We build small equipment for greenhouse growers from cut metal and bought parts, and sell it from a catalogue.
Chrysanthemum growers want a battery robot that carries an ultraviolet LED lamp along the heating pipes at night, to hold back mildew.

1. It runs on two steel heating pipes of 38 mm diameter. Their centres are 640 to 750 mm apart, depending on the house, and it is set to them on site with a spanner. The pipes may be wet and have weld beads 1 mm high.
2. The light (270 to 280 nm) falls on a strip at least 700 mm wide, with at least 90 W going into the LEDs. Young plants grow up to the tops of the pipes, so nothing between the pipes may hang lower.
3. Speed up to 0.4 m/s both ways, since speed sets the dose. One charge lasts 3 hours with the light on.
4. It stops by itself where the pipes end, and for an obstacle on either pipe.
5. The light harms eyes and skin. The house is closed during a run. Even so, the robot gives a warning before it lights, the light goes out when a person comes near from any side, and an emergency stop is in reach at both ends.
6. One person lifts it by a handle from row to row: at most 20 kg. It fits a rack space 650 mm long, 650 mm high and 1,100 mm wide.
7. With a flat battery it can be wheeled back by hand.
8. It works in air at 30 °C, close to saturation, with drips from above. It isn't hosed down.
9. We expect to sell 100 a year. Parts and labour should stay under 2,800 euros each. We can pay for moulds for pieces up to 200 mm, not for larger ones. Two fitters build it with ordinary hand tools.

## Design

**What the pipes and the bed ask for**

I take 17.5 kg as the working mass, so the weight is 172 N. The worst load cases are a wet weld bead, a lift by the handle, and a push by hand with a flat battery. The plants take all the room below the pipe tops, so frame and lamp must lie above them.

**Where the lamp goes**

The lamp is wider than the space between left and right wheels. It could lie crosswise between the axles, where the flanges leave 310 − 142 = 168 mm. But it is 80 mm high and would cut through the frame and push the battery box up by about 40 mm. I hang it ahead of the front wheels instead, at least 5 mm clear of their flanges, which keeps the robot short. The price is a front-heavy robot: I estimate the centre of mass 37 mm ahead of the middle of the wheelbase, with 62% of the weight in front.

**Setting the track**

Fixed wheels with wide treads would need no setting. With flanges placed for 750 mm, though, the robot could drift 110 mm sideways on pipes at 640 mm, and the treads would have to be wider than that. So each wheel sits on a carrier that slides 50 mm out of a 30 mm square crossbeam. Two M6 bolts through the beam's slots draw a steel bar up inside a T-slot in the carrier and clamp it. Bolts and bar stay put while the carrier slides past them. Fully out, 93 mm of carrier is still in the beam and both bolts still hold it. The track takes 630 to 760 mm.

**Four driven wheels**

A 1 mm bead under the front axle needs about 107 N × √(2 × 1/40) = 24 N. At a wet friction of 0.2, driven rear wheels alone grip with 65 × 0.2 = 13 N, and front wheels alone with 21 N. All four grip with 34 N. Each gearmotor gives 0.5 N m, so together they push with 4 × 0.5/0.041 = 49 N. At 570 degrees a second the 80 mm tread runs at 0.4 m/s.

The motor can't lie in the beam, where the clamp bolts cross. It goes inside the wheel, in a hollow spindle that is one piece with the carrier. The 22 mm motor needs a 23 mm bore to float in, which leads to a 30 mm spindle and 6806 bearings. With the robot centred on its pipes, the pipe's line of load falls between the two bearings. The motor hangs by its shaft in the hub cap, and a nylon Oldham ring takes its torque to the spindle without side force.

The wheels are moulded in glass-filled nylon. Turned from aluminium, each of the 400 a year would start as a 3 kg blank.

**Frame, rails and handle**

Two crossbeams are bolted to a small welded frame of aluminium tube and 5 mm plate. Stainless posts carry two flat rails 53 mm above the beams, high enough to pass straight over the lamp. Each rail is one 20 × 8 mm bar that holds the lamp in front and bends up into the handle behind. This saves a separate handle frame and its joints.

The bend has an inside radius of 24 mm, which stretches the outer skin by 8/56 = 14%. That is too much for hardened 6061, so the bar is bent in the soft T4 temper and then aged to T6.

When the robot hangs from its handle, the pull passes about 154 mm from the rear post holes. Snatched up with twice its weight, a rail 6 mm thick would see 2 × 86 × 154/80 = 331 MPa beside the hole and bend for good, as it yields at 240 MPa. At 8 mm it sees 2 × 86 × 154/143 = 185 MPa, for about 0.2 kg more on the pair. Handle bars, rail and nut take 4 + 8 + 4 + 4.7 = 20.7 mm, so the handle has 25 mm screws.

**Light, heat and power**

Three boards in a row span 800 mm. Each has four strings of seven 275 nm LEDs at 6.4 V and 0.2 A, so 84 LEDs take 108 W. Nearly all of it becomes heat. A lamp built from sheet with separate heat sinks would need many joints to seal. One 6063 extrusion forms the LED seat, a finned air duct, the window's rebate and the screw ports. A 40 mm fan blows through the duct, and no hole opens from there into the LEDs' room. The LED driver sits in the battery box, so its heat stays out of the lamp. The window is quartz, because ordinary glass stops this light.

Drive, fan and electronics bring the total to about 140 W. Three hours need 420 Wh, and a 25.6 V, 20 Ah battery holds 512 Wh.

**A bought box**

A moulded housing would exceed the tooling limit, and a folded one would need welding and sealing. A marine battery box is bought and drilled on a jig. Inside, one folded tray holds the battery, and one folded plate carries control board, fuse and driver.

**Stopping, and rolling free**

Two laser sensors on each rail watch the pipe on their side, one each way, about 230 mm beyond the lamp and 250 mm behind the rear axle. A pair on one rail alone would miss whatever lies on the other pipe. From 0.4 m/s on a wet pipe the robot stops in 0.16/(2 × 0.2 × 9.81) = 41 mm.

The handle is 509 mm above the pipe tops. With the wheels braked on dry pipes, a push of 172 × 118/509 = 40 N there would lift the rear ones. Motors that brake when switched off are therefore ruled out: relays couple them only for a run. I estimate 10 N of gear friction when it is pushed.

**Leads**

Each motor lead leaves through an open slot in the beam's floor and slides in clips as the track is set. Its slack lies in a tray between the side tubes, about 11 mm above the pipe tops. The LEDs' cable runs from the box over the lamp to a gland in its right end, and the fan has a lead of its own.

**Building and servicing it**

Frame, hubs and board plate are delivered with their welding done and their clinch nuts, bearings and standoffs pressed in. The beams are bolted to the frame first. The four corners are built on the bench and slid in. Box, tray, electronics and battery follow, then the handle, the lamp and the lid. A wheel comes off with one nut, and the motor lies behind four more screws. Six hand knobs free rails and lamp, but their leads must first be disconnected in the box.

**Check against the brief**

1. Pipes: met, 630 to 760 mm. A bead needs 24 N; grip is 34 N and drive 49 N.
2. Light: met on wavelength (275 nm), width (744 mm between the outermost LEDs) and power (108 W). Apart from the treads, which stay just above the pipe tops, the lowest points between the pipes are the window's screw heads, about 9 mm above those tops. The dose on the leaf is to be tested.
3. Speed and charge: met by calculation, 0.4 m/s and 3 hours.
4. Stopping: met on distance for both pipes, for the end of each and for an obstacle on it: even at 750 mm the front sensors look about 200 mm beyond the lamp, and the stop takes 41 mm. Whether a wet pipe sends back enough laser light at this slant is to be tested. The four sensors must be turned again after each change of track.
5. Safety: met for warning and stops. Lights and a buzzer warn for 10 s, and there is a stop button at each end of the box's left wall. For people who come near: to be tested. One presence sensor that looks forward would miss them at the sides and behind, so each wall of the box has one, and any of the four puts the light out. Each sees 120° and neighbours stand 90° apart, so their fields overlap by 30°; the gaps between them close within 0.6 m of the robot's middle. Whether lamp, rails, wheels or laser sensors hide anyone from them, and whether the warm pipes set them off, has to be tested. Closing the house remains essential.
6. Lifting and rack: met on mass and size, 17.5 kg by estimate, 565 mm long, 550 mm high, about 913 mm wide with the cable's loop. It hangs nose down, with the lamp about 730 mm below the hand, so a short person must lift it with bent arms. That stays open: either a grip is added nearer the centre of mass, or the buyer must be asked whether it can be carried so. Snatched up with twice its weight, its rails see 185 MPa and yield only at 240 MPa.
7. By hand: to be tested. The push against the gears has to be measured; I estimate 10 N, where 40 N would lift the rear wheels.
8. Climate: to be tested. The box's lid is open downward, so it sheds drips but not spray from below. Nor does it keep out damp air, so the control board needs a protective coating, which isn't in the model yet. I estimate the lamp housing at 23 K above the air, so 53 °C. The LED boards run hotter and are dimmed from 62 °C, so their temperature must be measured at full power.
9. Cost: not costed. Parts and labour must be priced against the 2,800 euros before release. The bought box, the stock sections and the few small moulds serve it. Moulds: met, the largest piece that needs a mould of its own is the 142 mm wheel. Hand tools: met. The frame needs welding, and bearings, clinch nuts and standoffs need a press, so frame, hubs and board plate are ordered with this work done, and are to be costed that way.

design.py (build123d, millimetres) builds the pieces and their assembly, and ends with product, the parts list, where each made piece names the folder of its shop programs. Part 1 of 3:

FILE: design.py
"""Battery trolley that carries a UV LED bar along the heating pipes of a greenhouse.
x runs across the pipes, y along them toward the lamp, z up. Off the pipes it stands on its flanges."""
import math

from build123d import *


# ---- Wheel: its tread runs on a 38 mm heating pipe; places along it count from its inner rim
FLANGE_D, TREAD_D, WHEEL_W, WHEEL_WALL = 142, 80, 72, 3
TREAD_RISE, THROAT_AT, THROAT_R = 1.2, 56.5, 14
CONE_R, CONE_AT, RIM_AT = 64, 62, 67
WEB_AT, BOSS_R = 20, 31.2
RIBS, LONG_RIB_FROM, RIB_T = 16, 15, 1.4
AXLE_Z, WHEELBASE = FLANGE_D / 2, 310
AXLE_Y = WHEELBASE / 2

# ---- Crossbeams and lower frame
BEAM, BEAM_WALL, BEAM_L, BEAM_R, AXLE_RISE = 30, 2, 580, 2, 4
BEAM_Z = AXLE_Z - AXLE_RISE
BEAM_TOP, BEAM_END = BEAM_Z + BEAM / 2, BEAM_L / 2
SLOT_PITCH, SLOT_L, SLOTS, SIDE_HOLE, SIDE_HOLES = 44, 26, 13, 5, 26
PCB_HOLE, M3_CLEAR, M5_CLEAR, M6_CLEAR = 3.2, 3.4, 5.5, 6.6
RIVET_NUT_D, RIVET_NUT_L, FRAME_BOLT_X = 9, 12, 62
LEAD_D, LEAD_BEND, LEAD_SLOT, CLIP_X, CLIP_DROP = 4, 12, (104, 8), (170, 90), 5
PLATE, END_PLATE_L = 5, 300
SIDE_X, SIDE_W = 85, 20
SIDE_L = WHEELBASE - BEAM - 2 * PLATE
SUPPORT_L, SUPPORT_W, SUPPORT_Y, FLOOR_SCREW_X = 180, 30, (-110, 95), 45
LEAD_TRAY_L, LEAD_TRAY_H, LEAD_TRAY_Z, PLUG_GAP, SPANNER_HOLE = 256, 20, 42, (108, 43), 18
LEAD_TRAY_W = 2 * SIDE_X - SIDE_W
P_CLIP_W, P_CLIP_T, P_CLIP_REACH, P_CLIP_Y, CARRIER_CLIP_AT, CLINCH_D = 7, 0.8, 6.5, 70, (222, -3), 4.2
P_CLIP_RISE = LEAD_D / 2 + P_CLIP_T

# ---- Wheel carrier and hub, by their distance from the trolley's middle
TRACK_BOLT_X, TRACK_TRAVEL = (211, 269), 50
SHANK, SHANK_L, SHANK_EDGE, NECK_D, NECK_L = 25.2, 143, 1.5, 25, 6  # enters a tube whose bore is 0.5 under size
SHANK_TOP = BEAM / 2 - BEAM_WALL - AXLE_RISE
CARRIER_WEB, T_SLOT_W, T_SLOT_H, BAR_W, BAR_T, STOP_HEAD = 3, 12.5, 7, 12, 6, 5.5
T_SLOT_FLOOR = SHANK_TOP - CARRIER_WEB - T_SLOT_H
STOP_SCREW_X = TRACK_BOLT_X[0] - TRACK_TRAVEL - BAR_W / 2 - STOP_HEAD / 2
GROOVE_W, GROOVE_TOP, WELL_W, WELL_L, LEAD_DROP, LEAD_HOLE, LEAD_SEAL_L = 14, -9, 11, 44, 4, 10, 6
HEAD_D, HEAD_L, SHOULDER_D, SHOULDER_L, SPINDLE_D, SPINDLE_L, LEAD_IN = 39, 7, 33, 1, 29.99, 55, 0.5  # a sliding fit in the bearings
BEARING_ID, BEARING_OD, BEARING_W, LAND_D, LAND_L = 30, 42, 7, 39.5, 25  # 6806
BEARING_X = (BEAM_END + HEAD_L + SHOULDER_L, BEAM_END + HEAD_L + SHOULDER_L + BEARING_W + LAND_L)
CIRCLIP_D, CIRCLIP_T, CIRCLIP_GROOVE, END_FLOAT = 28.6, 1.5, 1.6, 0.3  # DIN 471
CIRCLIP_X = BEARING_X[1] + BEARING_W + END_FLOAT
MOTOR_D, MOTOR_L, ENCODER_D, ENCODER_L, PILOT_D, MOTOR_PCD = 22, 54, 13, 8, 10, 17
SHAFT_D, SHAFT_FLAT, SHAFT_L, SHAFT_PLAY = 6, 2.5, 12, 0.05
MOTOR_FLOAT, MOTOR_BORE_L, ENCODER_BORE, ENCODER_BORE_L = 0.5, 53, 15, 62  # the gearmotor may follow its shaft 0.5 to any side
MOTOR_BORE = MOTOR_D + 2 * MOTOR_FLOAT
MOTOR_PLATE_D, MOTOR_PLATE_T, M2_CLEAR, M2_SINK = 34, 2, 2.4, 4.5
OLDHAM_T, TONGUE_W, TONGUE_H, TONGUE_PLAY = 2.5, 6, 2.5, 0.3
TONGUE_SLOT = TONGUE_W + TONGUE_PLAY
OLDHAM_X = BEAM_END + SPINDLE_L
MOTOR_X = OLDHAM_X + OLDHAM_T
HUB_X, HUB_L, HUB_D, HUB_END_D, HUB_EDGE = BEAM_END + HEAD_L, 53.5, 56, 54.5, 2
HUB_BORE, MOUTH_D, MOUTH_L, HUB_PCD, HUB_SCREWS, HUB_THREAD_L = 41.98, 42.4, 12, 48, 4, 5.5  # 42 N7
HUB_CAP_D, HUB_CAP_T, SPIGOT_D, SPIGOT_L, SPIGOT_BORE, HUB_CAP_CLEAR, HUB_CAP_SINK = 54.4, 3.5, 42.3, 5, 36, 2.7, 5.6
O_RING_D, O_RING_CORD, O_RING_GROOVE, O_RING_AT = 40, 1.5, 2, 2.5
D_HOLE_L, D_PILOT, D_MOUTH, CHIP_D, CHIP_L = 9, 5, 7, 7.5, 4
HEX_AF, STUD_D, STUD_PITCH, STUD_L, STUD_RELIEF, RELIEF_W = 16, 12, 1.25, 9.5, 10.2, 2
SEAL_W, SEAL_STRETCH, WHEEL_X, WHEEL_PLAY = 6.5, 0.5, 292, 0.1
HUB_CAP_X = HUB_X + HUB_L
WHEEL_SEAT = HUB_CAP_X + HUB_CAP_T - WHEEL_X
# The treads take pipe centres of 630 to 660 with the carriers home, and up to 760 with them drawn out.

# ---- Rails and handle
RAIL_X, RAIL_W, RAIL_T, RAIL_Z, RAIL_FRONT, RAIL_HEEL = 125, 20, 8, 135, 288, -221
RAIL_BEND_R = 3 * RAIL_T  # extruded bar, bent in the soft T4 temper and then aged to T6
RAIL_TOP = RAIL_Z + RAIL_T
UPRIGHT_L, LEAN, HANDLE_T = 416, 5, 4
POST_D, POST_Z = 10, BEAM_TOP - BEAM + BEAM_WALL
POST_L = RAIL_Z - POST_Z
POST_HOLE, POST_THREAD_L, POST_DRILL_L, WIDE_HOLE = 10.2, 15, 19, 7.5
FLOOR_HOLE_X = sorted([0, *[s * x for x in (*CLIP_X, RAIL_X) for s in (1, -1)]])
KNOB_D, KNOB_H, KNOB_HUB, KNOB_LOBES, KNOB_STUD = 46, 25, 17, 8, 16

# ---- End sensors, two on each rail: each looks along the pipe on its side, about 250 beyond the lamp or the rear axle
SENSOR, SENSOR_SCREW_X, SENSOR_UP, SENSOR_DIP = (32, 20, 12), 12, 62, 25
SENSOR_Y, SENSOR_TURN = (210, -85), (31, -29, 151, -149)  # front left, front right, rear left, rear right, turned to pipe centres of 660
BRACKET_W, BRACKET_H, BRACKET_T, BRACKET_R, BRACKET_TOE, BRACKET_REACH = 24, 80, 4, 5, 10, 12

# ---- Battery box (a stock size), from its own middle and the underside of its floor
BOX_Y, BOX_Z, BOX_WALL = -8, BEAM_TOP + PLATE, 2.5
TUB_W, TUB_L, TUB_R, TUB_DRAFT, BAND_Z, BAND_STEP = 164, 342, 12, 1.3, 145, 1
CHANNEL_W, CHANNEL_DEPTH, GRIP_W, GRIP_Z, GRIP_H, GRIP_REACH = 38, 4, 86, 121, 19, 200
GRIP_R, GRIP_PAD_W, GRIP_PAD_T = 12, 92, 3
LID_Z, LID_W, LID_L, LID_R, LIP = 168, 182, 370, 18, 2.5
KNEE, DECK, DECK_W, DECK_L, RIDGE, RIDGE_X, SLOPE_L = 33, 81, 112, 320, 90, 50, 172
END_HOOD, END_HOOD_FOOT, END_HOOD_TOP = (21, 59), 196, 170
SIDE_HOOD, SIDE_HOOD_FOOT, SIDE_HOOD_TOP = (118, 160), 99, 68
RECESS_W, RECESS_L, RECESS_Z = 72, 184, 71
TUB_H = LID_Z + KNEE - BOX_WALL
GLAND_HOLE, MOTOR_SOCKET_Y, MOTOR_SOCKET_X, PLUG_D, PLUG_L = 12.2, 122, (17, -17, 42, -42), 9.5, 29
FRONT_GLANDS_AT, SIDE_GLAND_AT = [(-22, 90), (0, 45), (-45, 42), (45, 42)], (60, 85)  # lamp, fan, both front sensors; a rear sensor on either side
CHARGE_AT, SWITCH_AT, STOP_HOLE, STOP_DEPTH = (18, 95), (118, 70), 22.3, 17
STOPS_AT, LEFT_LIGHT_AT = [(118, 128), (-127, 128)], (60, 128)  # a stop at the lamp's end and one at the handle's
FRONT_LIGHT_AT, PRESENCE_AT = (53, 80), [(-53, 80), (89, 100), (89, 100), (0, 80)]  # presence: front, left, right and rear wall

# ---- Inside the box
FLOOR_Z, SHEET, SHEET_R = BOX_Z + BOX_WALL, 2, 2
BATTERY, BATTERY_Y, TERMINAL, PAD_T = (130, 195, 160), -62.5, (40, 78), 5  # group U1
TRAY_W, TRAY_REAR, TRAY_FRONT, TRAY_H, TRAY_SIDE_L = 134, -162, 107, 36, 160
STRAP_W, STRAP_T, STRAP_SLOT, STRAP_Z = 25, 1.2, (28, 4), 22
PANEL_Y, PANEL_W, PANEL_H, AERIAL_GAP = 37, 130, 184, (60, 30)
PANEL_Z = FLOOR_Z + SHEET
PCB, BOARD, BOARD_PITCH, BOARD_UP, STANDOFF_L, STANDOFF_D = 1.6, (124, 120), (114, 110), 122, 10, 4.2
FUSE_UP, FUSE_SCREW_X = 46, 24
DRIVER, DRIVER_Y, DRIVER_SCREW_X, DRIVER_HEAD_ROOM = (110, 42, 30), 66, 45, 8
BOARD_HOLES = [(i * BOARD_PITCH[0] / 2, k * BOARD_PITCH[1] / 2) for i, k in ((1, 1), (1, -1), (-1, 1), (-1, -1), (0, -1))]
SOCKETS = {"battery": (50, -46), "driver": (32, -46), "front right": (-48.5, -46), "rear right": (-29, -46), "rear left": (-9.5, -46), "front left": (10, -46),
           "left front sensor": (-56, 32), "left rear sensor": (-56, 8), "stop": (56, 36), "fan": (-10, 0), "thermistor": (-56, -12),
           "front light": (-5, -8), "left light": (-5, -15), "presence": (20, 30),
           "right front sensor": (-40, 20), "right rear sensor": (-40, 2), "right presence": (-40, -16)}

# ---- Lamp, across its width and up from its underside
LAMP_Y, LAMP_Z, LAMP_L, LAMP_W, LAMP_H = 266, 44, 816, 66, 80
RIB_W, RIB_NECK, RIB_HEAD = 34, 28, 2.5
FACET, FLUTES, FLUTE_PITCH, FLUTE_DEPTH = ((29, 71), (LAMP_W / 2, 57)), 9, 1.5, 0.3
SEAT_V, SEAT_T, SPINE_W, SPINE_H, DUCT_WALL, FIN_V, FIN_L, FIN_T = 14, 4.5, 7, 6, 2.5, (27, 37, 47), 14, 2
WINDOW_OPEN, REBATE_W, REBATE_H, PANE_T, PANE_W = 42, 52.4, 5, 2, 49
GLAZING_W, GLAZING_T, GLAZING_SCREW_U, GLAZING_EDGE, GLAZING_PITCH, GLAZING_SCREWS, M3_DEPTH = 12, 3, 29.5, 3, 78, 11, 6.5
MIRROR_FOOT, MIRROR_TOP, MIRROR_W, MIRROR_T = (WINDOW_OPEN / 2, 7), (18.5, SEAT_V), 6.5, 0.5
FAN, FAN_T, FAN_GUARD_T, FAN_X, FAN_V, FAN_HOLE, FAN_PITCH, FAN_PILOT = 40, 28, 2, -10, 37, 38, 32, 2.3
OUTLET, OUTLET_X, OUTLET_PITCH, OUTLETS = (40, 6), 375, 10, 4
SIDE_PORT, TOP_PORT, PORT_D, PORT_SLIT = (28.5, 14), (24.5, 66.5), 3.3, 1.8
PORTS = [(s * u, v) for u, v in (SIDE_PORT, TOP_PORT) for s in (1, -1)]
LED_BOARD, LED_BOARD_X, LED_SOCKET_X, LED_PITCH, LEDS_IN_STRING = (264, 35), (-268, 0, 268), 123, 16, 7
LED_SCREW_X = [k * LED_PITCH for k in range(1 - LEDS_IN_STRING, LEDS_IN_STRING, 2)]  # a screw amid every four LEDs
LED_PCB, THERMAL_PAD_T = 0.8, 0.3
LED_V = SEAT_V - THERMAL_PAD_T
CAP_HALF, CAP_R, CAP_WALL, CAP_DRAFT = [(35, -3), (35, 63), (31, 76), (18, 82)], 4, 2.5, 1.5
INNER_CAP_H, CAP_H, NOSE_H, NOSE_W, NOSE_V, NOSE_SLOPE = 8, 11, 21, 62, (14, 74), 17
GLAND_V, GLAND_SEAT, GLAND_WELL, CAP_BOSS, CAP_HOLE, SCALLOP = 39, 8.5, 24, 9.6, 4.6, 10.4
WIRE_WINDOW, WIRE_WINDOW_V, CAP_RIB_V, CAP_RIB_T = (24, 7), 9.5, 16, 1.6
GASKET_T, GASKET_GAP, GASKET_HOLE, COLLAR_D = 3, 2, 7, 6.6  # collars on the inner cap set the gaskets' squeeze
INNER_CAP_X = LAMP_L / 2 + GASKET_GAP
CAP_X = INNER_CAP_X + INNER_CAP_H + GASKET_GAP
SHOE_L, SHOE_W, SHOE_LIP, SHOE_PLAY, SHOE_SET_Y = 28, 42, 2.5, 0.5, 11
SHOE_H = RAIL_Z - (LAMP_Z + LAMP_H - RIB_HEAD - SHOE_LIP)
CABLE_D, TIE_RISE = 7, 5

UP, DOWN = (Align.CENTER, Align.CENTER, Align.MIN), (Align.CENTER, Align.CENTER, Align.MAX)


def tan(degrees):
    return math.tan(math.radians(degrees))


def both_sides(half):
    """A closed outline from its right half."""
    return half + [(-u, v) for u, v in reversed(half)]


def outline(points, plane=Plane.XY, r=0):
    with BuildSketch(plane) as sketch:
        with BuildLine():
            Polyline(*points, close=True)
        make_face()
        if r:
            fillet(sketch.vertices(), r)
    return sketch.sketch


def section(points):
    """Half section (radius, z) of a round piece."""
    return outline(points, Plane.XZ)


def hexagon(across_flats, z=0):
    with BuildSketch(Plane.XY.offset(z)) as sketch:
        RegularPolygon(across_flats / 2, 6, major_radius=False)
    return sketch.sketch


def d_shape(play, z):
    """Outline of the gearmotor's flatted shaft."""
    with BuildSketch(Plane.XY.offset(z)) as sketch:
        Circle((SHAFT_D + play) / 2)
        with Locations((SHAFT_FLAT + play / 2, 0)):
            Rectangle(SHAFT_D, SHAFT_D, align=(Align.MIN, Align.CENTER), mode=Mode.SUBTRACT)
    return sketch.sketch


def tapped(d, pitch, depth):
    """The room of a blind thread, from z = 0 down; the drill goes three pitches deeper than the tap."""
    core, floor = (d - pitch) / 2, -depth - 3 * pitch
    with BuildPart() as hole:
        revolve(section([(0, 0), (d / 2, 0), (d / 2, -depth), (core, -depth), (core, floor), (0, floor - core * tan(31))]), Axis.Z)
    return hole.part


# ======== Frame

def make_crossbeam():
    """Square tube; the row of holes is in the wall toward -y, which faces away from the frame."""
    with BuildPart() as beam:
        with BuildSketch(Plane.YZ):
            RectangleRounded(BEAM, BEAM, BEAM_R)
            Rectangle(BEAM - 2 * BEAM_WALL, BEAM - 2 * BEAM_WALL, mode=Mode.SUBTRACT)
        extrude(amount=BEAM_END, both=True)
        with BuildSketch():
            with GridLocations(SLOT_PITCH, 0, SLOTS, 1):
                SlotOverall(SLOT_L, M6_CLEAR)
        extrude(amount=BEAM, mode=Mode.SUBTRACT)
        with BuildSketch(Plane.XZ):
            with GridLocations(SLOT_PITCH / 2, 0, SIDE_HOLES, 1):
                Circle(SIDE_HOLE / 2)
        extrude(amount=BEAM, mode=Mode.SUBTRACT)
        with Locations((0, 0, BEAM / 2)), GridLocations(2 * RAIL_X, 0, 2, 1):
            Hole(POST_HOLE / 2, BEAM / 2)
        under = Plane((0, 0, -BEAM / 2), (1, 0, 0), (0, 0, -1))
        with Locations(under), Locations(*[(x, 0) for x in FLOOR_HOLE_X]):  # lead clips, post bolts and a drain
            Hole(M6_CLEAR / 2, BEAM / 2)
        inner = Plane((0, BEAM / 2, 0), (1, 0, 0), (0, 1, 0))
        with Locations(inner), GridLocations(2 * FRAME_BOLT_X, 0, 2, 1):  # rivet nuts
            CounterSinkHole(RIVET_NUT_D / 2, RIVET_NUT_D / 2 + 0.5, BEAM / 2, 90)
        with BuildSketch(under):  # open slots, in which the motor leads slide in with their carriers
            with GridLocations(BEAM_L, 0, 2, 1):
                SlotOverall(2 * LEAD_SLOT[0], LEAD_SLOT[1])
        extrude(amount=-BEAM_WALL, mode=Mode.SUBTRACT)
    return beam.part


def make_side_tube():
    with BuildPart() as tube:
        with BuildSketch(Plane.XZ):
            RectangleRounded(SIDE_W, BEAM, BEAM_R)
            Rectangle(SIDE_W - 2 * BEAM_WALL, BEAM - 2 * BEAM_WALL, mode=Mode.SUBTRACT)
        extrude(amount=SIDE_L / 2, both=True)
        with Locations(Plane((0, 0, -BEAM / 2), (1, 0, 0), (0, 0, -1))):  # drain
            Hole(M6_CLEAR / 2, BEAM / 2)
    return tube.part


def make_end_plate():
    with BuildPart() as plate:
        with BuildSketch():
            RectangleRounded(END_PLATE_L, BEAM, 1)
            for x, d in ((FRAME_BOLT_X, M6_CLEAR), (SIDE_X, SIDE_HOLE)):  # the last vents the welded tubes
                with GridLocations(2 * x, 0, 2, 1):
                    Circle(d / 2, mode=Mode.SUBTRACT)
        extrude(amount=PLATE)
    return plate.part


def make_box_support():
    with BuildPart() as strip:
        with BuildSketch():
            RectangleRounded(SUPPORT_L, SUPPORT_W, 2)
            with GridLocations(2 * FLOOR_SCREW_X, 0, 2, 1):
                Circle(M5_CLEAR / 2, mode=Mode.SUBTRACT)
        extrude(amount=PLATE)
    return strip.part


def make_rail():
    """Flat bar that carries the lamp at one end and rises into the handle at the other. Origin: under its heel."""
    reach, lean = RAIL_FRONT - RAIL_HEEL, math.radians(LEAN)
    tip = (-UPRIGHT_L * math.sin(lean), UPRIGHT_L * math.cos(lean))
    knee = (RAIL_T * tan(45 - LEAN / 2), RAIL_T)
    with BuildPart() as rail:
        with BuildSketch(Plane.YZ) as side:
            with BuildLine():
                Polyline((0, 0), (reach, 0), (reach, RAIL_T), knee, (tip[0] + RAIL_T * math.cos(lean), tip[1] + RAIL_T * math.sin(lean)), tip, close=True)
            make_face()
            fillet(side.vertices().sort_by_distance((0, 0))[0], RAIL_BEND_R + RAIL_T)
            fillet(side.vertices().sort_by_distance(knee)[0], RAIL_BEND_R)
        extrude(amount=RAIL_W / 2, both=True)
        with Locations(*[(0, y - RAIL_HEEL, RAIL_T) for y in (-AXLE_Y, LAMP_Y)]):
            Hole(M6_CLEAR / 2, RAIL_T)
        with Locations((0, AXLE_Y - RAIL_HEEL, RAIL_T)):  # takes up the scatter of the welded frame's length
            Hole(WIDE_HOLE / 2, RAIL_T)
        with Locations(Rot(90 + LEAN, 0, 0) * Pos(0, UPRIGHT_L - RAIL_W / 2, 0)):
            Hole(M5_CLEAR / 2, RAIL_T)
        with Locations(*[(0, y - RAIL_HEEL, RAIL_T) for y in SENSOR_Y]):  # the sensors' brackets swivel in these
            Hole(M5_CLEAR / 2, RAIL_T)
    return rail.part


SENSOR_SEAT = Pos(BRACKET_REACH, 0, SENSOR_UP) * Rot(-SENSOR_DIP, 0, 0) * Rot(0, -90, 0)


def make_sensor_bracket():
    """Is turned to the pipe when the track is set, and clamped by its screw. Origin: under that screw; the sensor looks along y."""
    back = BRACKET_REACH + BRACKET_T
    with BuildPart() as bracket:
        with BuildSketch(Plane.XZ) as side:
            add(outline([(-BRACKET_TOE, 0), (back, 0), (back, BRACKET_H), (BRACKET_REACH, BRACKET_H), (BRACKET_REACH, BRACKET_T), (-BRACKET_TOE, BRACKET_T)]))
            fillet(side.vertices().sort_by_distance((back, 0))[0], BRACKET_R + BRACKET_T)
            fillet(side.vertices().sort_by_distance((BRACKET_REACH, BRACKET_T))[0], BRACKET_R)
        extrude(amount=BRACKET_W / 2, both=True)
        Hole(M5_CLEAR / 2)
        with Locations(SENSOR_SEAT), GridLocations(2 * SENSOR_SCREW_X, 0, 2, 1):
            Hole(3 / 2, BRACKET_T)
    return bracket.part


def make_handle_bar():
    with BuildPart() as bar:
        with BuildSketch():
            RectangleRounded(2 * RAIL_X + RAIL_W, RAIL_W, 1)
            with GridLocations(2 * RAIL_X, 0, 2, 1):
                Circle(M5_CLEAR / 2, mode=Mode.SUBTRACT)
        extrude(amount=HANDLE_T)
    return bar.part


def make_rail_post():
    """Passes the beam's top wall and is bolted to its floor, so that no screw squeezes the hollow tube."""
    r, core = POST_D / 2, 5 / 2
    end = [(0, POST_DRILL_L + core * tan(31)), (core, POST_DRILL_L), (core, POST_THREAD_L), (6 / 2, POST_THREAD_L), (6 / 2, 0), (r - 0.3, 0), (r, 0.3)]  # M6
    with BuildPart() as post:
        revolve(section(end + [(u, POST_L - z) for u, z in reversed(end)]), Axis.Z)
    return post.part


# ======== Wheel corner

CIRCLIP_SEAT = CIRCLIP_X + CIRCLIP_T - BEAM_END
LEAD_SEAL_AT = SPINDLE_L - ENCODER_BORE_L
WELL_AT = LEAD_SEAL_AT - LEAD_SEAL_L
GROOVE_END = WELL_AT + 1.5
T_SLOT_END = TRACK_BOLT_X[1] - BEAM_END


def spindle_outline():
    """(radius, x) from the spindle's end to the back of the head."""
    r, shoulder, head = SPINDLE_D / 2, SHOULDER_D / 2, HEAD_D / 2
    return [(r - LEAD_IN, SPINDLE_L), (r, SPINDLE_L - LEAD_IN), (r, HEAD_L + SHOULDER_L), (shoulder, HEAD_L + SHOULDER_L), (shoulder, HEAD_L),
            (head - 2 * LEAD_IN, HEAD_L), (head, HEAD_L - 2 * LEAD_IN), (head, 0)]


def make_carrier():
    """A shank that slides in the beam and a hollow spindle in which the gearmotor floats, in one piece.
    Origin: on the axle, where the head meets the beam's end; x points outward."""
    bore, under = MOTOR_BORE / 2, SHANK_TOP - SHANK
    with BuildPart() as carrier:
        with Locations((-NECK_L, 0, SHANK_TOP)):
            Box(SHANK_L - NECK_L, SHANK, SHANK, align=(Align.MAX, Align.CENTER, Align.MAX))
        chamfer(carrier.edges().filter_by(Axis.Z).group_by(Axis.X)[0], 2 * SHANK_EDGE)
        chamfer([e for e in carrier.edges().filter_by(Plane.XY) if e.center().X < -NECK_L - 1], SHANK_EDGE)
        with BuildSketch(Plane.YZ):
            Circle(NECK_D / 2)
            with Locations((0, SHANK_TOP)):
                Rectangle(NECK_D, NECK_D, align=(Align.CENTER, Align.MIN), mode=Mode.SUBTRACT)
        extrude(amount=-NECK_L)
        revolve(outline([(x, r) for r, x in [(0, SPINDLE_L), *spindle_outline(), (0, 0)]]), Axis.X)
        with BuildSketch(Plane.YZ.offset(CIRCLIP_SEAT)):
            Circle(HEAD_D / 2)
            Circle(CIRCLIP_D / 2, mode=Mode.SUBTRACT)
        extrude(amount=-CIRCLIP_GROOVE, mode=Mode.SUBTRACT)
        with Locations(Plane.YZ.offset(SPINDLE_L)):  # rooms for motor, encoder and lead
            CounterSinkHole(bore, bore + 0.3, MOTOR_BORE_L, 90)
            Hole(ENCODER_BORE / 2, ENCODER_BORE_L)
            Box(TONGUE_SLOT, HEAD_D, TONGUE_H + TONGUE_PLAY, align=DOWN, mode=Mode.SUBTRACT)  # for the Oldham ring
        with BuildSketch(Plane.YZ.offset(SPINDLE_L)):
            with Locations((0, -LEAD_DROP)):
                Circle(LEAD_HOLE / 2)
        extrude(amount=T_SLOT_END - SPINDLE_L, mode=Mode.SUBTRACT)
        # From above, a T-slot that keeps the clamp bar; from below, a groove for the lead and its clips, and a well that lets the plug out
        for width, end, length, low, high in ((M6_CLEAR, T_SLOT_END + M6_CLEAR / 2, SHANK_L, T_SLOT_FLOOR, SHANK_TOP),
                                              (T_SLOT_W, T_SLOT_END + T_SLOT_W / 2, SHANK_L, T_SLOT_FLOOR, SHANK_TOP - CARRIER_WEB),
                                              (GROOVE_W, GROOVE_END, SHANK_L, under, GROOVE_TOP), (WELL_W, WELL_AT, WELL_L, under, T_SLOT_FLOOR)):
            with BuildSketch(Plane.XY.offset(low)):
                with Locations((end - length / 2, 0)):
                    SlotOverall(length, width)
            extrude(amount=high - low, mode=Mode.SUBTRACT)
        with Locations((STOP_SCREW_X - BEAM_END, 0)):  # stop screw
            Hole(3 / 2)
        with Locations((CARRIER_CLIP_AT[0] - BEAM_END, CARRIER_CLIP_AT[1], T_SLOT_FLOOR)):  # the P-clip's screw
            Cylinder(3 / 2, T_SLOT_FLOOR - GROOVE_TOP, align=DOWN, mode=Mode.SUBTRACT)
    return carrier.part


BAR_SPAN = TRACK_BOLT_X[1] - TRACK_BOLT_X[0]


def make_clamp_bar():
    """Against the T-slot's end its holes stand under the track bolts."""
    with BuildPart() as bar:
        with BuildSketch():
            SlotCenterToCenter(BAR_SPAN, BAR_W)
        extrude(amount=BAR_T)
        with GridLocations(BAR_SPAN, 0, 2, 1):
            Hole(6 / 2)
    return bar.part


def make_lead_seal():
    """A bung, slit to go over the lead; hole and lead squeeze it."""
    r = LEAD_HOLE / 2 + 0.4
    with BuildPart() as seal:
        revolve(section([(LEAD_D / 2, 0), (r, 0), (r, LEAD_SEAL_L - 1), (r - 1, LEAD_SEAL_L), (LEAD_D / 2, LEAD_SEAL_L)]), Axis.Z)
    return seal.part


MOTOR_SCREWS = [*PolarLocations(MOTOR_PCD / 2, 3)]


def make_oldham_ring():
    """Leads the gearmotor's torque into the spindle and no side force: one pair of tongues slides in the spindle's slot, the other across it in the motor plate."""
    with BuildPart() as oldham:
        Cylinder(MOTOR_PLATE_D / 2, OLDHAM_T, align=UP)
        for z, turn, height in ((0, 0, -TONGUE_H), (OLDHAM_T, 90, MOTOR_PLATE_T)):
            with BuildSketch(Plane.XY.offset(z)):
                Circle(MOTOR_PLATE_D / 2)
                Rectangle(2 * MOTOR_PLATE_D, TONGUE_W, rotation=turn, mode=Mode.INTERSECT)
            extrude(amount=height)
        Hole(MOTOR_BORE / 2)
    return oldham.part


def make_motor_plate():
    """Is screwed to the gearmotor, and floats with it between the Oldham ring and the hub cap."""
    with BuildPart() as plate:
        with BuildSketch():
            Circle(MOTOR_PLATE_D / 2)
            with PolarLocations(MOTOR_D / 2 - MOTOR_FLOAT, 2, 90):
                Rectangle(MOTOR_PLATE_D, TONGUE_SLOT, align=(Align.MIN, Align.CENTER), mode=Mode.SUBTRACT)
        extrude(amount=MOTOR_PLATE_T)
        Hole(PILOT_D / 2 + 0.15)
        with Locations((0, 0, MOTOR_PLATE_T)), Locations(*MOTOR_SCREWS):
            CounterSinkHole(M2_CLEAR / 2, M2_SINK / 2, MOTOR_PLATE_T, 90)
    return plate.part


def make_hub():
    """Both bearings are pressed against its middle land; the V-ring runs on its inner face."""
    seat, land, mouth, first = HUB_BORE / 2, LAND_D / 2, MOUTH_D / 2, SHOULDER_L + BEARING_W
    with BuildPart() as hub:
        revolve(section([(seat + LEAD_IN, 0), (HUB_D / 2 - HUB_EDGE, 0), (HUB_D / 2, HUB_EDGE), (HUB_END_D / 2, HUB_L),
                         (mouth + LEAD_IN, HUB_L), (mouth, HUB_L - 2 * LEAD_IN), (mouth, HUB_L - MOUTH_L), (seat, HUB_L - MOUTH_L - LEAD_IN),
                         (seat, first + LAND_L), (land, first + LAND_L), (land, first), (seat, first), (seat, LEAD_IN)]), Axis.Z)
        with Locations((0, 0, HUB_L)), PolarLocations(HUB_PCD / 2, HUB_SCREWS):
            add(tapped(2.5, 0.45, HUB_THREAD_L), mode=Mode.SUBTRACT)
    return hub.part


def make_hub_cap():
    """Shuts the hub. The gearmotor hangs by its shaft in the D-hole, behind which a groove takes the broach's chips; its hexagon drives the wheel."""
    rim, spigot, root, pilot = HUB_CAP_D / 2, SPIGOT_D / 2, O_RING_D / 2, D_PILOT / 2
    stud, room = HUB_CAP_T + WHEEL_WALL, D_HOLE_L + CHIP_L
    end, (near, far) = stud + STUD_L, (s * O_RING_GROOVE / 2 - O_RING_AT for s in (1, -1))
    with BuildPart() as cap:
        revolve(section([(SPIGOT_BORE / 2, 0), (SPIGOT_BORE / 2, -SPIGOT_L), (spigot - LEAD_IN, -SPIGOT_L), (spigot, LEAD_IN - SPIGOT_L),
                         (spigot, far), (root, far), (root, near), (spigot, near), (spigot, 0), (rim, 0), (rim, HUB_CAP_T),
                         (STUD_RELIEF / 2, HUB_CAP_T), (STUD_RELIEF / 2, stud + RELIEF_W), (STUD_D / 2, stud + RELIEF_W), (STUD_D / 2, end - 1), (STUD_D / 2 - 1, end), (0, end),
                         (0, room + pilot * tan(31)), (pilot, room), (CHIP_D / 2, room), (CHIP_D / 2, D_HOLE_L), (pilot, D_HOLE_L), (pilot, (D_MOUTH - D_PILOT) / 2), (D_MOUTH / 2, 0)]), Axis.Z)
        with BuildSketch(Plane.XY.offset(HUB_CAP_T)):
            RegularPolygon(HEX_AF / 2, 6, major_radius=False)
            Circle(STUD_RELIEF / 2, mode=Mode.SUBTRACT)
        extrude(amount=WHEEL_WALL)
        extrude(d_shape(SHAFT_PLAY, 0), D_HOLE_L, mode=Mode.SUBTRACT)
        with Locations((0, 0, HUB_CAP_T)), PolarLocations(HUB_PCD / 2, HUB_SCREWS):
            CounterSinkHole(HUB_CAP_CLEAR / 2, HUB_CAP_SINK / 2, HUB_CAP_T, 90)
    return cap.part


def hub_seat_r(z):
    """Radius of the wheel's tapered seat on the hub."""
    return (HUB_D + (HUB_END_D - HUB_D) * (z + WHEEL_X - HUB_X - HUB_EDGE) / (HUB_L - HUB_EDGE)) / 2 + WHEEL_PLAY


def wheel_blank():
    """The wheel before its outer face is dished."""
    tread, throat = TREAD_D / 2, (TREAD_D / 2 + TREAD_RISE, THROAT_AT)
    with BuildPart() as blank:
        with BuildSketch(Plane.XZ) as half:
            with BuildLine():
                Polyline((0, WHEEL_SEAT), (hub_seat_r(WHEEL_SEAT), WHEEL_SEAT), (hub_seat_r(WEB_AT), WEB_AT),
                         (tread - WHEEL_WALL - 0.3, WEB_AT), (tread - WHEEL_WALL, 0), (tread, 0), throat, (CONE_R, CONE_AT),
                         (FLANGE_D / 2 - 0.1, RIM_AT), (FLANGE_D / 2, WHEEL_W), (0, WHEEL_W), close=True)
            make_face()
            fillet(half.vertices().sort_by_distance(throat)[0], THROAT_R)
            fillet([v for v in half.vertices() if v.Y in (0, WEB_AT)], 1)
        revolve(axis=Axis.Z)
    return blank.part


def wheel_rib(side):
    """A drafted radial rib from its side view."""
    low, high = min(z for _, z in side), max(z for _, z in side)
    root = RIB_T + 2 * (high - low) * tan(0.55)
    with BuildPart() as rib:
        extrude(section(side), root, both=True)
        extrude(outline(both_sides([(root / 2, low), (RIB_T / 2, high)]), Plane.YZ), FLANGE_D, both=True, mode=Mode.INTERSECT)
    return rib.part


def make_wheel():
    well, web, face = TREAD_D / 2 - WHEEL_WALL, WEB_AT + WHEEL_WALL, WHEEL_SEAT + WHEEL_WALL
    throat, rim = (well + TREAD_RISE, THROAT_AT + WHEEL_WALL - 0.6), FLANGE_D / 2 - WHEEL_WALL
    with BuildPart() as wheel:
        add(wheel_blank())
        with BuildPart(mode=Mode.SUBTRACT):  # the dish of the outer face, less its ribs
            with BuildSketch(Plane.XZ) as dish:
                with BuildLine():
                    Polyline((0, face), (BOSS_R - 1, face), (BOSS_R, web), (well + 0.4, web), throat, (CONE_R - 1, CONE_AT + WHEEL_WALL),
                             (rim, RIM_AT + 1.5), (rim + 0.2, WHEEL_W), (0, WHEEL_W), close=True)
                make_face()
                fillet(dish.vertices().sort_by_distance(throat)[0], THROAT_R + WHEEL_WALL)
                fillet([v for v in dish.vertices() if v.Y in (web, face) and v.X > 0], 1.5)
            revolve(axis=Axis.Z)
            crest = [(well + 2.5, CONE_AT + 2), (rim + 1, WHEEL_W - 1)]
            with PolarLocations(0, RIBS // 2, 360 / RIBS):
                add(wheel_rib([(well + 1.5, THROAT_AT - 11), *crest, (rim + 1, THROAT_AT - 11)]), mode=Mode.SUBTRACT)
            with PolarLocations(0, RIBS // 2):  # every other rib runs in to the washer
                add(wheel_rib([(LONG_RIB_FROM, web - 1), (LONG_RIB_FROM, face - 1), (LONG_RIB_FROM + 1, face + 2), crest[1], (rim + 1, web - 1)]), mode=Mode.SUBTRACT)
        extrude(hexagon(HEX_AF + 0.3, WHEEL_SEAT), WHEEL_WALL, mode=Mode.SUBTRACT)
    return wheel.part


def make_gearmotor():
    with BuildPart() as case:
        r = MOTOR_D / 2
        revolve(section([(0, -3), (SHAFT_D / 2 + 0.03, -3), (SHAFT_D / 2 + 0.03, 2), (PILOT_D / 2, 2), (PILOT_D / 2, 0), (r, 0), (r, -26), (r - 0.4, -26), (r - 0.4, -27), (r, -27),
                         (r, -MOTOR_L), (ENCODER_D / 2, -MOTOR_L), (ENCODER_D / 2, -MOTOR_L - ENCODER_L), (0, -MOTOR_L - ENCODER_L)]), Axis.Z)
        with PolarLocations(MOTOR_PCD / 2, 3):
            Hole(2 / 2, 5)
    return case.part


def make_gearmotor_shaft():
    with BuildPart() as shaft:
        Cylinder(SHAFT_D / 2, 6)
        extrude(d_shape(0, 3), SHAFT_L - 3)
    return shaft.part


def make_bearing_inner():
    return ring(BEARING_ID, SHOULDER_D + 0.8, BEARING_W)


def make_bearing_outer():
    land, seal, r = LAND_D / 2 - 0.2, SHOULDER_D / 2 + 0.5, BEARING_OD / 2
    with BuildPart() as outer:
        revolve(section([(seal, 0.3), (land, 0.3), (land, 0), (r - 0.3, 0), (r, 0.3), (r, BEARING_W - 0.3), (r - 0.3, BEARING_W),
                         (land, BEARING_W), (land, BEARING_W - 0.3), (seal, BEARING_W - 0.3)]), Axis.Z)
    return outer.part


def make_circlip():
    r = CIRCLIP_D / 2
    with BuildPart() as clip:
        with BuildSketch():
            with Locations((-0.8, 0)):
                Circle(r + 2.7)
            with Locations((r + 2, 0)):
                RectangleRounded(5.5, 13, 1.5)
                Rectangle(10, 3, mode=Mode.SUBTRACT)
                with GridLocations(0, 8, 1, 2):
                    Circle(1, mode=Mode.SUBTRACT)
            Circle(r, mode=Mode.SUBTRACT)
        extrude(amount=CIRCLIP_T)
    return clip.part


def make_o_ring():
    with BuildPart() as seal:
        Torus((O_RING_D + O_RING_CORD) / 2, O_RING_CORD / 2)
    return seal.part


def make_v_ring():
    r, bore = HEAD_D / 2, HEAD_D / 2 - SEAL_STRETCH
    with BuildPart() as seal:
        revolve(section([(bore, 0), (r + 3, 0), (r + 5, 3.5), (r + 2, 3.5), (r + 5, SEAL_W - 0.6), (r + 5, SEAL_W), (r + 4, SEAL_W), (bore, 4.2)]), Axis.Z)
    return seal.part


def make_lead_clip():
    """Snaps into a hole in a tube's floor. Origin: on the floor's underside; the lead runs along x."""
    r = M6_CLEAR / 2 - 0.1
    with BuildPart() as clip:
        revolve(section([(0, -1.2), (5, -1.2), (5, 0), (r, 0), (r, BEAM_WALL), (r + 0.45, BEAM_WALL), (r - 0.8, BEAM_WALL + 3.5), (0, BEAM_WALL + 3.5)]), Axis.Z)
        Box(2 * M6_CLEAR, 4, 2 * M6_CLEAR, align=UP, mode=Mode.SUBTRACT)
        with BuildSketch(Plane.YZ):
            with Locations((0, -CLIP_DROP)):
                Circle(CLIP_DROP - 1)
                Circle(LEAD_D / 2 + 0.1, mode=Mode.SUBTRACT)
                Rectangle(LEAD_D - 1, CLIP_DROP, align=(Align.CENTER, Align.MAX), mode=Mode.SUBTRACT)
        extrude(amount=3, both=True)
    return clip.part


def make_p_clip():
    """Its screw draws the band shut round the lead. Origin: under that screw; the lead runs along x."""
    with BuildPart() as clip:
        with BuildSketch(Plane.YZ):
            with Locations((-P_CLIP_W / 2, 0)):
                Rectangle(P_CLIP_REACH + P_CLIP_W / 2, 2 * P_CLIP_T, align=(Align.MIN, Align.MIN))
            with Locations((P_CLIP_REACH, P_CLIP_RISE)):
                Circle(P_CLIP_RISE)
                Circle(LEAD_D / 2, mode=Mode.SUBTRACT)
        extrude(amount=P_CLIP_W / 2, both=True)
        Hole(PCB_HOLE / 2)
    return clip.part


# ======== Battery box

def tub_plan(z, grow=0):
    flare = z * tan(TUB_DRAFT) + grow
    with BuildSketch(Plane.XY.offset(z)) as plan:
        RectangleRounded(TUB_W + 2 * flare, TUB_L + 2 * flare, TUB_R + flare)
    return plan.sketch


def left_wall(y, z):
    """A place on the outside of the tub's left wall; its z points out."""
    return Pos(-TUB_W / 2 - z * tan(TUB_DRAFT), y, z) * Rot(0, -90 - TUB_DRAFT, 0)


def front_wall(x, z):
    return Pos(x, TUB_L / 2 + z * tan(TUB_DRAFT), z) * Rot(-90 - TUB_DRAFT, 0, 0)


def right_wall(y, z):
    return Rot(0, 0, 180) * left_wall(-y, z)


def rear_wall(x, z):
    return Rot(0, 0, 180) * front_wall(-x, z)


WALL_GLANDS = [front_wall(*at) for at in FRONT_GLANDS_AT] + [left_wall(*SIDE_GLAND_AT), right_wall(*SIDE_GLAND_AT)]
PRESENCE_SEATS = [wall(*at) for wall, at in zip((front_wall, left_wall, right_wall, rear_wall), PRESENCE_AT)]
STOP_SEATS, LIGHT_SEATS = [left_wall(*at) for at in STOPS_AT], [front_wall(*FRONT_LIGHT_AT), left_wall(*LEFT_LIGHT_AT)]
FLOOR_SCREWS = [(s * FLOOR_SCREW_X, y) for y in SUPPORT_Y for s in (1, -1)]
DRIVER_SCREWS = [(s * DRIVER_SCREW_X, DRIVER_Y) for s in (1, -1)]


def prism(side, plane, start, end, r):
    """A side view drawn out from start to end, with its edges rounded but for the lowest."""
    with BuildPart() as block:
        extrude(outline(side, plane.offset(start)), end - start, dir=plane.z_dir)
        low = min(z for _, z in side)
        fillet([e for e in block.edges() if e.center().Z > low + 0.01], r)
    return block.part


def tub_body(inset):
    with BuildPart() as body:
        loft([tub_plan(inset, -inset), tub_plan(BAND_Z + inset, -inset)])
        fillet(body.edges().group_by(Axis.Z)[0], 5 - inset)
        loft([tub_plan(BAND_Z + inset, BAND_STEP - inset), tub_plan(TUB_H + inset, BAND_STEP - inset)])
        x, top = TUB_W / 2 - CHANNEL_DEPTH - inset, TUB_H + BOX_WALL
        for s in (1, -1):  # strap channels
            extrude(outline([(s * x, -1), (s * TUB_W, -1), (s * TUB_W, top), (s * (x + top * tan(TUB_DRAFT)), top)], Plane.XZ), CHANNEL_W / 2 + inset, both=True, mode=Mode.SUBTRACT)
    return body.part


def grip_body(inset):
    root, reach, low, top = TUB_L / 2 - 10, GRIP_REACH - inset, GRIP_Z - inset, GRIP_Z + GRIP_H - inset
    with BuildPart() as grip:
        with BuildSketch(Plane.YZ) as side:
            add(outline([(root, low), (reach, low), (reach, top - 3), (root, top + 3)]))
            fillet(side.vertices().sort_by_distance((reach, top))[0], GRIP_R - inset)
        extrude(amount=GRIP_W / 2 - inset, both=True, dir=(1, 0, 0))
        fillet([e for e in grip.edges().filter_by(Plane.YZ) if e.center().Z > low + 0.01 and e.center().Y > root + 0.01], 5 - inset)
    return grip.part


def grip_pad():
    """The raised field round a grip, which runs up under the lid."""
    side = [(TUB_L / 2 + z * tan(TUB_DRAFT) + out, z) for z, out in ((GRIP_Z, 0), (GRIP_Z, GRIP_PAD_T), (TUB_H, GRIP_PAD_T), (TUB_H, 0))]
    with BuildPart() as pad:
        extrude(outline(side, Plane.YZ), GRIP_PAD_W / 2, both=True)
    return pad.part


def make_battery_box():
    with BuildPart() as tub:
        with BuildPart():
            with PolarLocations(0, 2):
                add(grip_body(0))
                add(grip_body(BOX_WALL), mode=Mode.SUBTRACT)
        add(tub_body(0))
        with PolarLocations(0, 2):
            add(grip_pad())
        add(tub_body(BOX_WALL), mode=Mode.SUBTRACT)
        with Locations(*[(x, y - BOX_Y) for x, y in FLOOR_SCREWS]):  # drilled on a jig
            Hole(M5_CLEAR / 2, 2 * BOX_WALL)
        with Locations(*[(x, MOTOR_SOCKET_Y - BOX_Y) for x in MOTOR_SOCKET_X], *WALL_GLANDS, front_wall(*CHARGE_AT), left_wall(*SWITCH_AT)):
            Cylinder(GLAND_HOLE / 2, 4 * BOX_WALL, mode=Mode.SUBTRACT)
        with Locations(*STOP_SEATS, *LIGHT_SEATS, *PRESENCE_SEATS):
            Cylinder(STOP_HOLE / 2, 4 * BOX_WALL, mode=Mode.SUBTRACT)
    return tub.part


def lid_body(inset):
    """The lid's outside, or with an inset the room under it: a skirt, a deck, eight cable hoods and two long slopes."""
    def hood(foot, top, root=0, high=DECK):
        half = [(foot - inset, -inset), (foot - inset - 1, KNEE - inset / 2), (top - inset, high - inset)]
        return half + [(root, high - inset), (root, -inset)] if root else both_sides(half)

    with BuildPart() as body:
        with BuildSketch(Plane.XY.offset(-inset)):
            RectangleRounded(LID_W - 2 * inset, LID_L - 2 * inset, LID_R - inset)
        extrude(amount=KNEE)
        fillet(body.edges().group_by(Axis.Z)[-1], 3.5 - inset)
        add(prism(hood(LID_L / 2 + 2, DECK_L / 2), Plane.YZ, inset - DECK_W / 2, DECK_W / 2 - inset, 4 - inset))
        for s in (1, -1):
            a, b = sorted(s * x for x in END_HOOD)
            add(prism(hood(END_HOOD_FOOT, END_HOOD_TOP), Plane.YZ, a + inset, b - inset, 5.5 - inset))
            a, b = sorted(s * y for y in SIDE_HOOD)
            add(prism(hood(SIDE_HOOD_FOOT, SIDE_HOOD_TOP), Plane.XZ, a + inset, b - inset, 5 - inset))
        top = DECK - BOX_WALL - 1 if inset else RIDGE
        ridge = RIDGE_X + (RIDGE - top) * (LID_W / 2 - RIDGE_X) / (RIDGE - KNEE) - 1.4 * inset
        slopes = both_sides([(LID_W / 2 - inset, KNEE - 8), (LID_W / 2 - inset, KNEE - inset), (ridge, top)])
        extrude(outline(slopes, Plane.XZ), SLOPE_L / 2 - inset, both=True)
        with BuildSketch(Plane.XY.offset(RECESS_Z - inset)):
            RectangleRounded(RECESS_W + 2 * inset, RECESS_L + 2 * inset, 4 + inset)
        with BuildSketch(Plane.XY.offset(RIDGE)):
            RectangleRounded(2 * RIDGE_X - 6 + 2 * inset, RECESS_L + 14 + 2 * inset, 4 + inset)
        loft(mode=Mode.SUBTRACT)
    return body.part


def make_battery_box_lid():
    with BuildPart() as lid:
        add(lid_body(0))
        with BuildSketch():  # lip
            RectangleRounded(LID_W + 2 * LIP, LID_L + 2 * LIP, LID_R + LIP)
            Rectangle(DECK_W, LID_L + 4 + 2 * LIP)
            with GridLocations(sum(END_HOOD), 0, 2, 1):
                RectangleRounded(END_HOOD[1] - END_HOOD[0] + 2 * LIP, 2 * (END_HOOD_FOOT + LIP), 5 + LIP)
            with GridLocations(0, sum(SIDE_HOOD), 1, 2):
                RectangleRounded(2 * (SIDE_HOOD_FOOT + LIP), SIDE_HOOD[1] - SIDE_HOOD[0] + 2 * LIP, 5 + LIP)
        extrude(amount=2)
        add(lid_body(BOX_WALL), mode=Mode.SUBTRACT)
        with Locations((0, 0, RIDGE - 5)):  # strap notches
            Box(LID_W, CHANNEL_W, 6, align=UP, mode=Mode.SUBTRACT)
        for s in (1, -1):  # the ridges run down to the deck at both ends
            extrude(outline([(s * (SLOPE_L / 2 - 9), RIDGE + 1), (s * (SLOPE_L / 2 + 1), RIDGE + 1), (s * (SLOPE_L / 2 + 1), DECK + 1)], Plane.YZ), DECK_W, both=True, mode=Mode.SUBTRACT)
        with BuildSketch(Plane.XY.offset(DECK - 0.6)):  # grooves on the side hoods
            with GridLocations(2 * SIDE_HOOD_TOP - 20, sum(SIDE_HOOD), 2, 2), GridLocations(5, 0, 2, 1):
                SlotOverall(28, 1.6, rotation=90)
        extrude(amount=1, mode=Mode.SUBTRACT)
    return lid.part


TRAY_SIDE_Y = (BATTERY_Y - TRAY_SIDE_L / 2, BATTERY_Y + TRAY_SIDE_L / 2)
TRAY_FLAT = TRAY_W / 2 - SHEET_R - 2


def flange(x, height, plane):
    """Side view of a sheet flange that rises with its inside at x, from the start of its bend."""
    way = math.copysign(1, x)
    with BuildSketch(plane) as side:
        with BuildLine():
            Polyline((x - way * (SHEET_R + 3), 0), (x + way * SHEET, 0), (x + way * SHEET, height), (x, height), (x, SHEET), (x - way * (SHEET_R + 3), SHEET), close=True)
        make_face()
        fillet(side.vertices().sort_by_distance((x + way * SHEET, 0))[0], SHEET_R + SHEET)
        fillet(side.vertices().sort_by_distance((x, SHEET))[0], SHEET_R)
    return side.sketch

def make_battery_tray():
    with BuildPart() as tray:
        extrude(outline(both_sides([(TRAY_FLAT, TRAY_REAR + SHEET_R), (TRAY_FLAT, TRAY_FRONT)])), SHEET, dir=(0, 0, 1))
        for s in (1, -1):
            extrude(flange(s * TRAY_W / 2, TRAY_H, Plane.XZ.offset(-BATTERY_Y)), TRAY_SIDE_L / 2, both=True)
        extrude(flange(TRAY_REAR, TRAY_H, Plane.YZ), TRAY_FLAT, both=True)
        with BuildSketch(Plane.YZ):
            with Locations((BATTERY_Y, STRAP_Z)):
                RectangleRounded(*STRAP_SLOT, 1)
        extrude(amount=TRAY_W, both=True, mode=Mode.SUBTRACT)
        with Locations(*FLOOR_SCREWS):
            Hole(M5_CLEAR / 2)
        with Locations(*DRIVER_SCREWS):
            Hole(DRIVER_HEAD_ROOM / 2)
    return tray.part


TRAY_CLIPS = [(x - math.copysign(P_CLIP_REACH, x), P_CLIP_Y) for x in MOTOR_SOCKET_X]


def lead_tray_plan(width):
    """The lead tray's floor, with a gap under the motor plugs and holes under the box's nuts."""
    with BuildSketch() as plan:
        Rectangle(width, LEAD_TRAY_L)
        with Locations((0, LEAD_TRAY_L / 2)):
            RectangleRounded(PLUG_GAP[0], 2 * PLUG_GAP[1], 5, mode=Mode.SUBTRACT)
        with Locations(*FLOOR_SCREWS[:2]):
            Circle(SPANNER_HOLE / 2, mode=Mode.SUBTRACT)
    return plan.sketch


def make_lead_tray():
    """A channel between the side tubes, in which the slack of the motor leads lies."""
    inside = LEAD_TRAY_W / 2 - SHEET
    with BuildPart() as tray:
        extrude(lead_tray_plan(2 * (inside - SHEET_R)), SHEET)
        for s in (1, -1):
            extrude(flange(s * inside, LEAD_TRAY_H, Plane.XZ), LEAD_TRAY_L / 2, both=True)
        with Locations(*TRAY_CLIPS):
            Hole(CLINCH_D / 2)
    return tray.part


PAD = (BATTERY[0] - 6, BATTERY[1] - 6)
PAD_HOLE = 12


def make_battery_pad():
    with BuildPart() as pad:
        with BuildSketch():
            RectangleRounded(*PAD, 5)
            with Locations(*[(x, y - BATTERY_Y) for x, y in FLOOR_SCREWS[:2]]):
                Circle(PAD_HOLE / 2, mode=Mode.SUBTRACT)
        extrude(amount=PAD_T)
    return pad.part


BOARD_SCREWS = [(x, BOARD_UP + y) for x, y in BOARD_HOLES]
FUSE_SCREWS = [(s * FUSE_SCREW_X, FUSE_UP) for s in (1, -1)]


def make_board_plate():
    """Carries the control board and the main fuse, cools the LED driver, and stops the battery. Origin: under its heel."""
    with BuildPart() as plate:
        with Locations((0, SHEET + SHEET_R, 0)):
            Box(PANEL_W, TRAY_FRONT - PANEL_Y - SHEET - SHEET_R, SHEET, align=(Align.CENTER, Align.MIN, Align.MIN))
        extrude(flange(-SHEET, PANEL_H, Plane.YZ.shift_origin((0, 2 * SHEET, 0))), PANEL_W / 2, both=True)
        with BuildSketch(Plane.XZ):
            with Locations((0, PANEL_H)):
                RectangleRounded(AERIAL_GAP[0], 2 * AERIAL_GAP[1], 5)
            with Locations(*BOARD_SCREWS, *FUSE_SCREWS):
                Circle(STANDOFF_D / 2)
        extrude(amount=-SHEET, mode=Mode.SUBTRACT)
        with Locations(*[(x, y - PANEL_Y) for x, y in FLOOR_SCREWS[2:]]):
            Hole(M5_CLEAR / 2)
        with Locations(*[(x, y - PANEL_Y) for x, y in DRIVER_SCREWS]):
            Hole(M3_CLEAR / 2)
    return plate.part


def make_control_board():
    with BuildPart() as board:
        with BuildSketch():
            Rectangle(*BOARD)
            with Locations(*BOARD_HOLES):
                Circle(PCB_HOLE / 2, mode=Mode.SUBTRACT)
        extrude(amount=PCB)
    return board.part


def make_battery():
    with BuildPart() as battery:
        Box(*BATTERY, align=UP)
        fillet(battery.edges().filter_by(Axis.Z), 6)
        with Locations(*[(s * TERMINAL[0], TERMINAL[1], BATTERY[2]) for s in (1, -1)]):
            Cylinder(8, 5, align=UP)
            Cylinder(5, 9, align=UP)
    return battery.part


def make_battery_strap():
    """Webbing over the battery, looped through the tray's slots."""
    side, top, wall = BATTERY[0] / 2, SHEET + PAD_T + BATTERY[2], TRAY_W / 2 + SHEET
    eye = STRAP_Z + STRAP_SLOT[1] / 2
    inner = [(side, top), (side, eye - STRAP_T), (wall + STRAP_T, eye - STRAP_T), (wall + STRAP_T, TRAY_H + 2), (side + 2 * STRAP_T, TRAY_H + 14), (side + 2 * STRAP_T, TRAY_H + 40), (side + STRAP_T, TRAY_H + 40), (side + STRAP_T, top + STRAP_T)]
    with BuildPart() as strap:
        extrude(outline(inner[::-1] + [(-x, z) for x, z in inner], Plane.XZ), STRAP_W / 2, both=True)
        for s in (1, -1):
            loop = [(side + STRAP_T, eye), (wall, eye), (wall, TRAY_H + 1.5), (side + STRAP_T, TRAY_H + 13)]
            extrude(outline([(s * x, z) for x, z in loop], Plane.XZ), STRAP_W / 2, both=True, mode=Mode.SUBTRACT)
    return strap.part


def make_strap_buckle():
    with BuildPart() as buckle:
        Box(36, STRAP_W + 7, 9, align=UP)
        fillet(buckle.edges().filter_by(Axis.Y).group_by(Axis.Z)[-1], 4)
        Box(36, STRAP_W, STRAP_T, align=UP, mode=Mode.SUBTRACT)
    return buckle.part


def make_fuse_holder():
    with BuildPart() as holder:
        with BuildSketch():
            SlotCenterToCenter(2 * FUSE_SCREW_X, 10)
            with GridLocations(2 * FUSE_SCREW_X, 0, 2, 1):
                Circle(M3_CLEAR / 2, mode=Mode.SUBTRACT)
        extrude(amount=PCB)
        Box(34, 16, 18, align=UP)
        Box(19, 5, 26, align=UP)
    return holder.part


def make_led_driver():
    with BuildPart() as driver:
        Box(*DRIVER, align=UP)
        chamfer(driver.edges().filter_by(Axis.X).group_by(Axis.Z)[-1], 3)
        with GridLocations(2 * DRIVER_SCREW_X, 0, 2, 1):
            Cylinder(3 / 2, 7, align=UP, mode=Mode.SUBTRACT)
    return driver.part


def make_main_switch():
    """Origin: the inside of the wall."""
    with BuildPart() as switch:
        Box(16, 28, 24, align=DOWN)
        revolve(section([(0, 0), (6, 0), (6, 11), (1.8, 11), (2.8, 25), (1.5, 27), (0, 27)]), Axis.Z)
    return switch.part


def panel_unit(head):
    """A short unit for a 22 mm hole. head: its half section in front of the wall."""
    with BuildPart() as unit:
        revolve(section([(0, -STOP_DEPTH), (10, -STOP_DEPTH), (10, -11), (11, -11), (11, 0), (14.5, 0), *head]), Axis.Z)
    return unit.part


def make_stop_button():
    return panel_unit([(14.5, 9), (9, 9), (9, 16), (20, 18), (20, 24), (14, 28), (0, 30)])


def make_warning_light():
    return panel_unit([(14.5, 3), (13, 3), (12, 14), (10, 18), (6, 20), (0, 21)])


def make_presence_sensor():
    return panel_unit([(14.5, 4), (10, 4), (9, 9), (5, 13), (0, 14)])


def make_charge_socket():
    with BuildPart() as socket:
        revolve(section([(0, -16), (4, -16), (4, -10), (6, -10), (6, 0), (9, 0), (9, 3), (7.5, 3), (7.5, 12), (0, 12)]), Axis.Z)
    return socket.part


def make_motor_socket():
    """Origin: the outside of the floor."""
    with BuildPart() as socket:
        extrude(hexagon(14), 3)
        Cylinder(6, 9, align=DOWN)
        with Locations((0, 0, 3)):
            Hole(8 / 2, 8)
    return socket.part


def make_motor_plug():
    """Is moulded over its lead, which runs on to the contacts."""
    r = PLUG_D / 2
    with BuildPart() as plug:
        revolve(section([(LEAD_D / 2, -3), (4, -3), (4, 3), (r, 3), (r, 10), (r - 0.5, 10), (r - 0.5, PLUG_L - 8), (LEAD_D / 2 + 0.6, PLUG_L), (LEAD_D / 2, PLUG_L)]), Axis.Z)
    return plug.part


def make_end_sensor():
    """Origin: the middle of the side that is screwed on; its window faces y."""
    with BuildPart() as sensor:
        Box(*SENSOR, align=UP)
        fillet(sensor.edges().filter_by(Axis.Z), 2)
        with Locations((0, SENSOR[1] / 2, SENSOR[2] / 2)):
            Box(22, 1, 8)
        with GridLocations(2 * SENSOR_SCREW_X, 0, 2, 1):
            Hole(M3_CLEAR / 2)
    return sensor.part


# ======== Lamp

def housing_section():
    """The extrusion: a top rib, a finned air duct, the LED seat, two mirror slopes, the window's rebate and four screw ports."""
    side, rib, neck, rebate = LAMP_W / 2, RIB_W / 2, RIB_NECK / 2, REBATE_W / 2
    wall, floor = side - DUCT_WALL, SEAT_V + SEAT_T
    outer = [(rib, LAMP_H), (rib, LAMP_H - RIB_HEAD), (neck, LAMP_H - RIB_HEAD), (neck, 74.3), (22.5, 73), (TOP_PORT[0], 70), (26.5, 72), *FACET,
             (side, SIDE_PORT[1] + 2), (side - 2, SIDE_PORT[1]), (side, SIDE_PORT[1] - 2), (side, 0),
             (rebate, 0), (rebate, REBATE_H), (WINDOW_OPEN / 2, REBATE_H), MIRROR_FOOT, MIRROR_TOP]
    fins = [(u, v + s * FIN_T / 2) for v in FIN_V for u, s in ((wall, -1), (wall - FIN_L, -1), (wall - FIN_L, 1), (wall, 1))]
    duct = [(SPINE_W / 2, floor + SPINE_H), (SPINE_W / 2, floor), (wall, floor), *fins, (wall, 56.5), (29, 62), (23, 62), (20, 65), (20, 70.5), (11.5, 72), (11.5, LAMP_H - RIB_HEAD)]
    with BuildSketch() as profile:
        add(outline(both_sides(outer)))
        add(outline(both_sides(duct), r=0.8), mode=Mode.SUBTRACT)
        for s in (1, -1):  # fine flutes on the shoulders
            top, foot = (Vector(s * u, v) for u, v in FACET)
            with Locations(Location((top + foot) / 2, Vector(1, 0).get_signed_angle(foot - top, Vector(0, 0, 1)))), GridLocations(FLUTE_PITCH, 0, FLUTES, 1):
                RegularPolygon(FLUTE_DEPTH, 4, mode=Mode.SUBTRACT)
        with Locations(*PORTS):
            Circle(PORT_D / 2, mode=Mode.SUBTRACT)
        for s in (1, -1):
            with Locations((s * (SIDE_PORT[0] + 3), SIDE_PORT[1])):
                Rectangle(6, PORT_SLIT, mode=Mode.SUBTRACT)
            with Locations((s * TOP_PORT[0], TOP_PORT[1] + 3)):
                Rectangle(PORT_SLIT, 6, mode=Mode.SUBTRACT)
    return profile.sketch


LED_SCREWS = [board + x for board in LED_BOARD_X for x in LED_SCREW_X]
GLAZING_X = [(k - (GLAZING_SCREWS - 1) / 2) * GLAZING_PITCH for k in range(GLAZING_SCREWS)]
FAN_SEAT = Plane((FAN_X, -LAMP_W / 2, FAN_V), (1, 0, 0), (0, -1, 0))
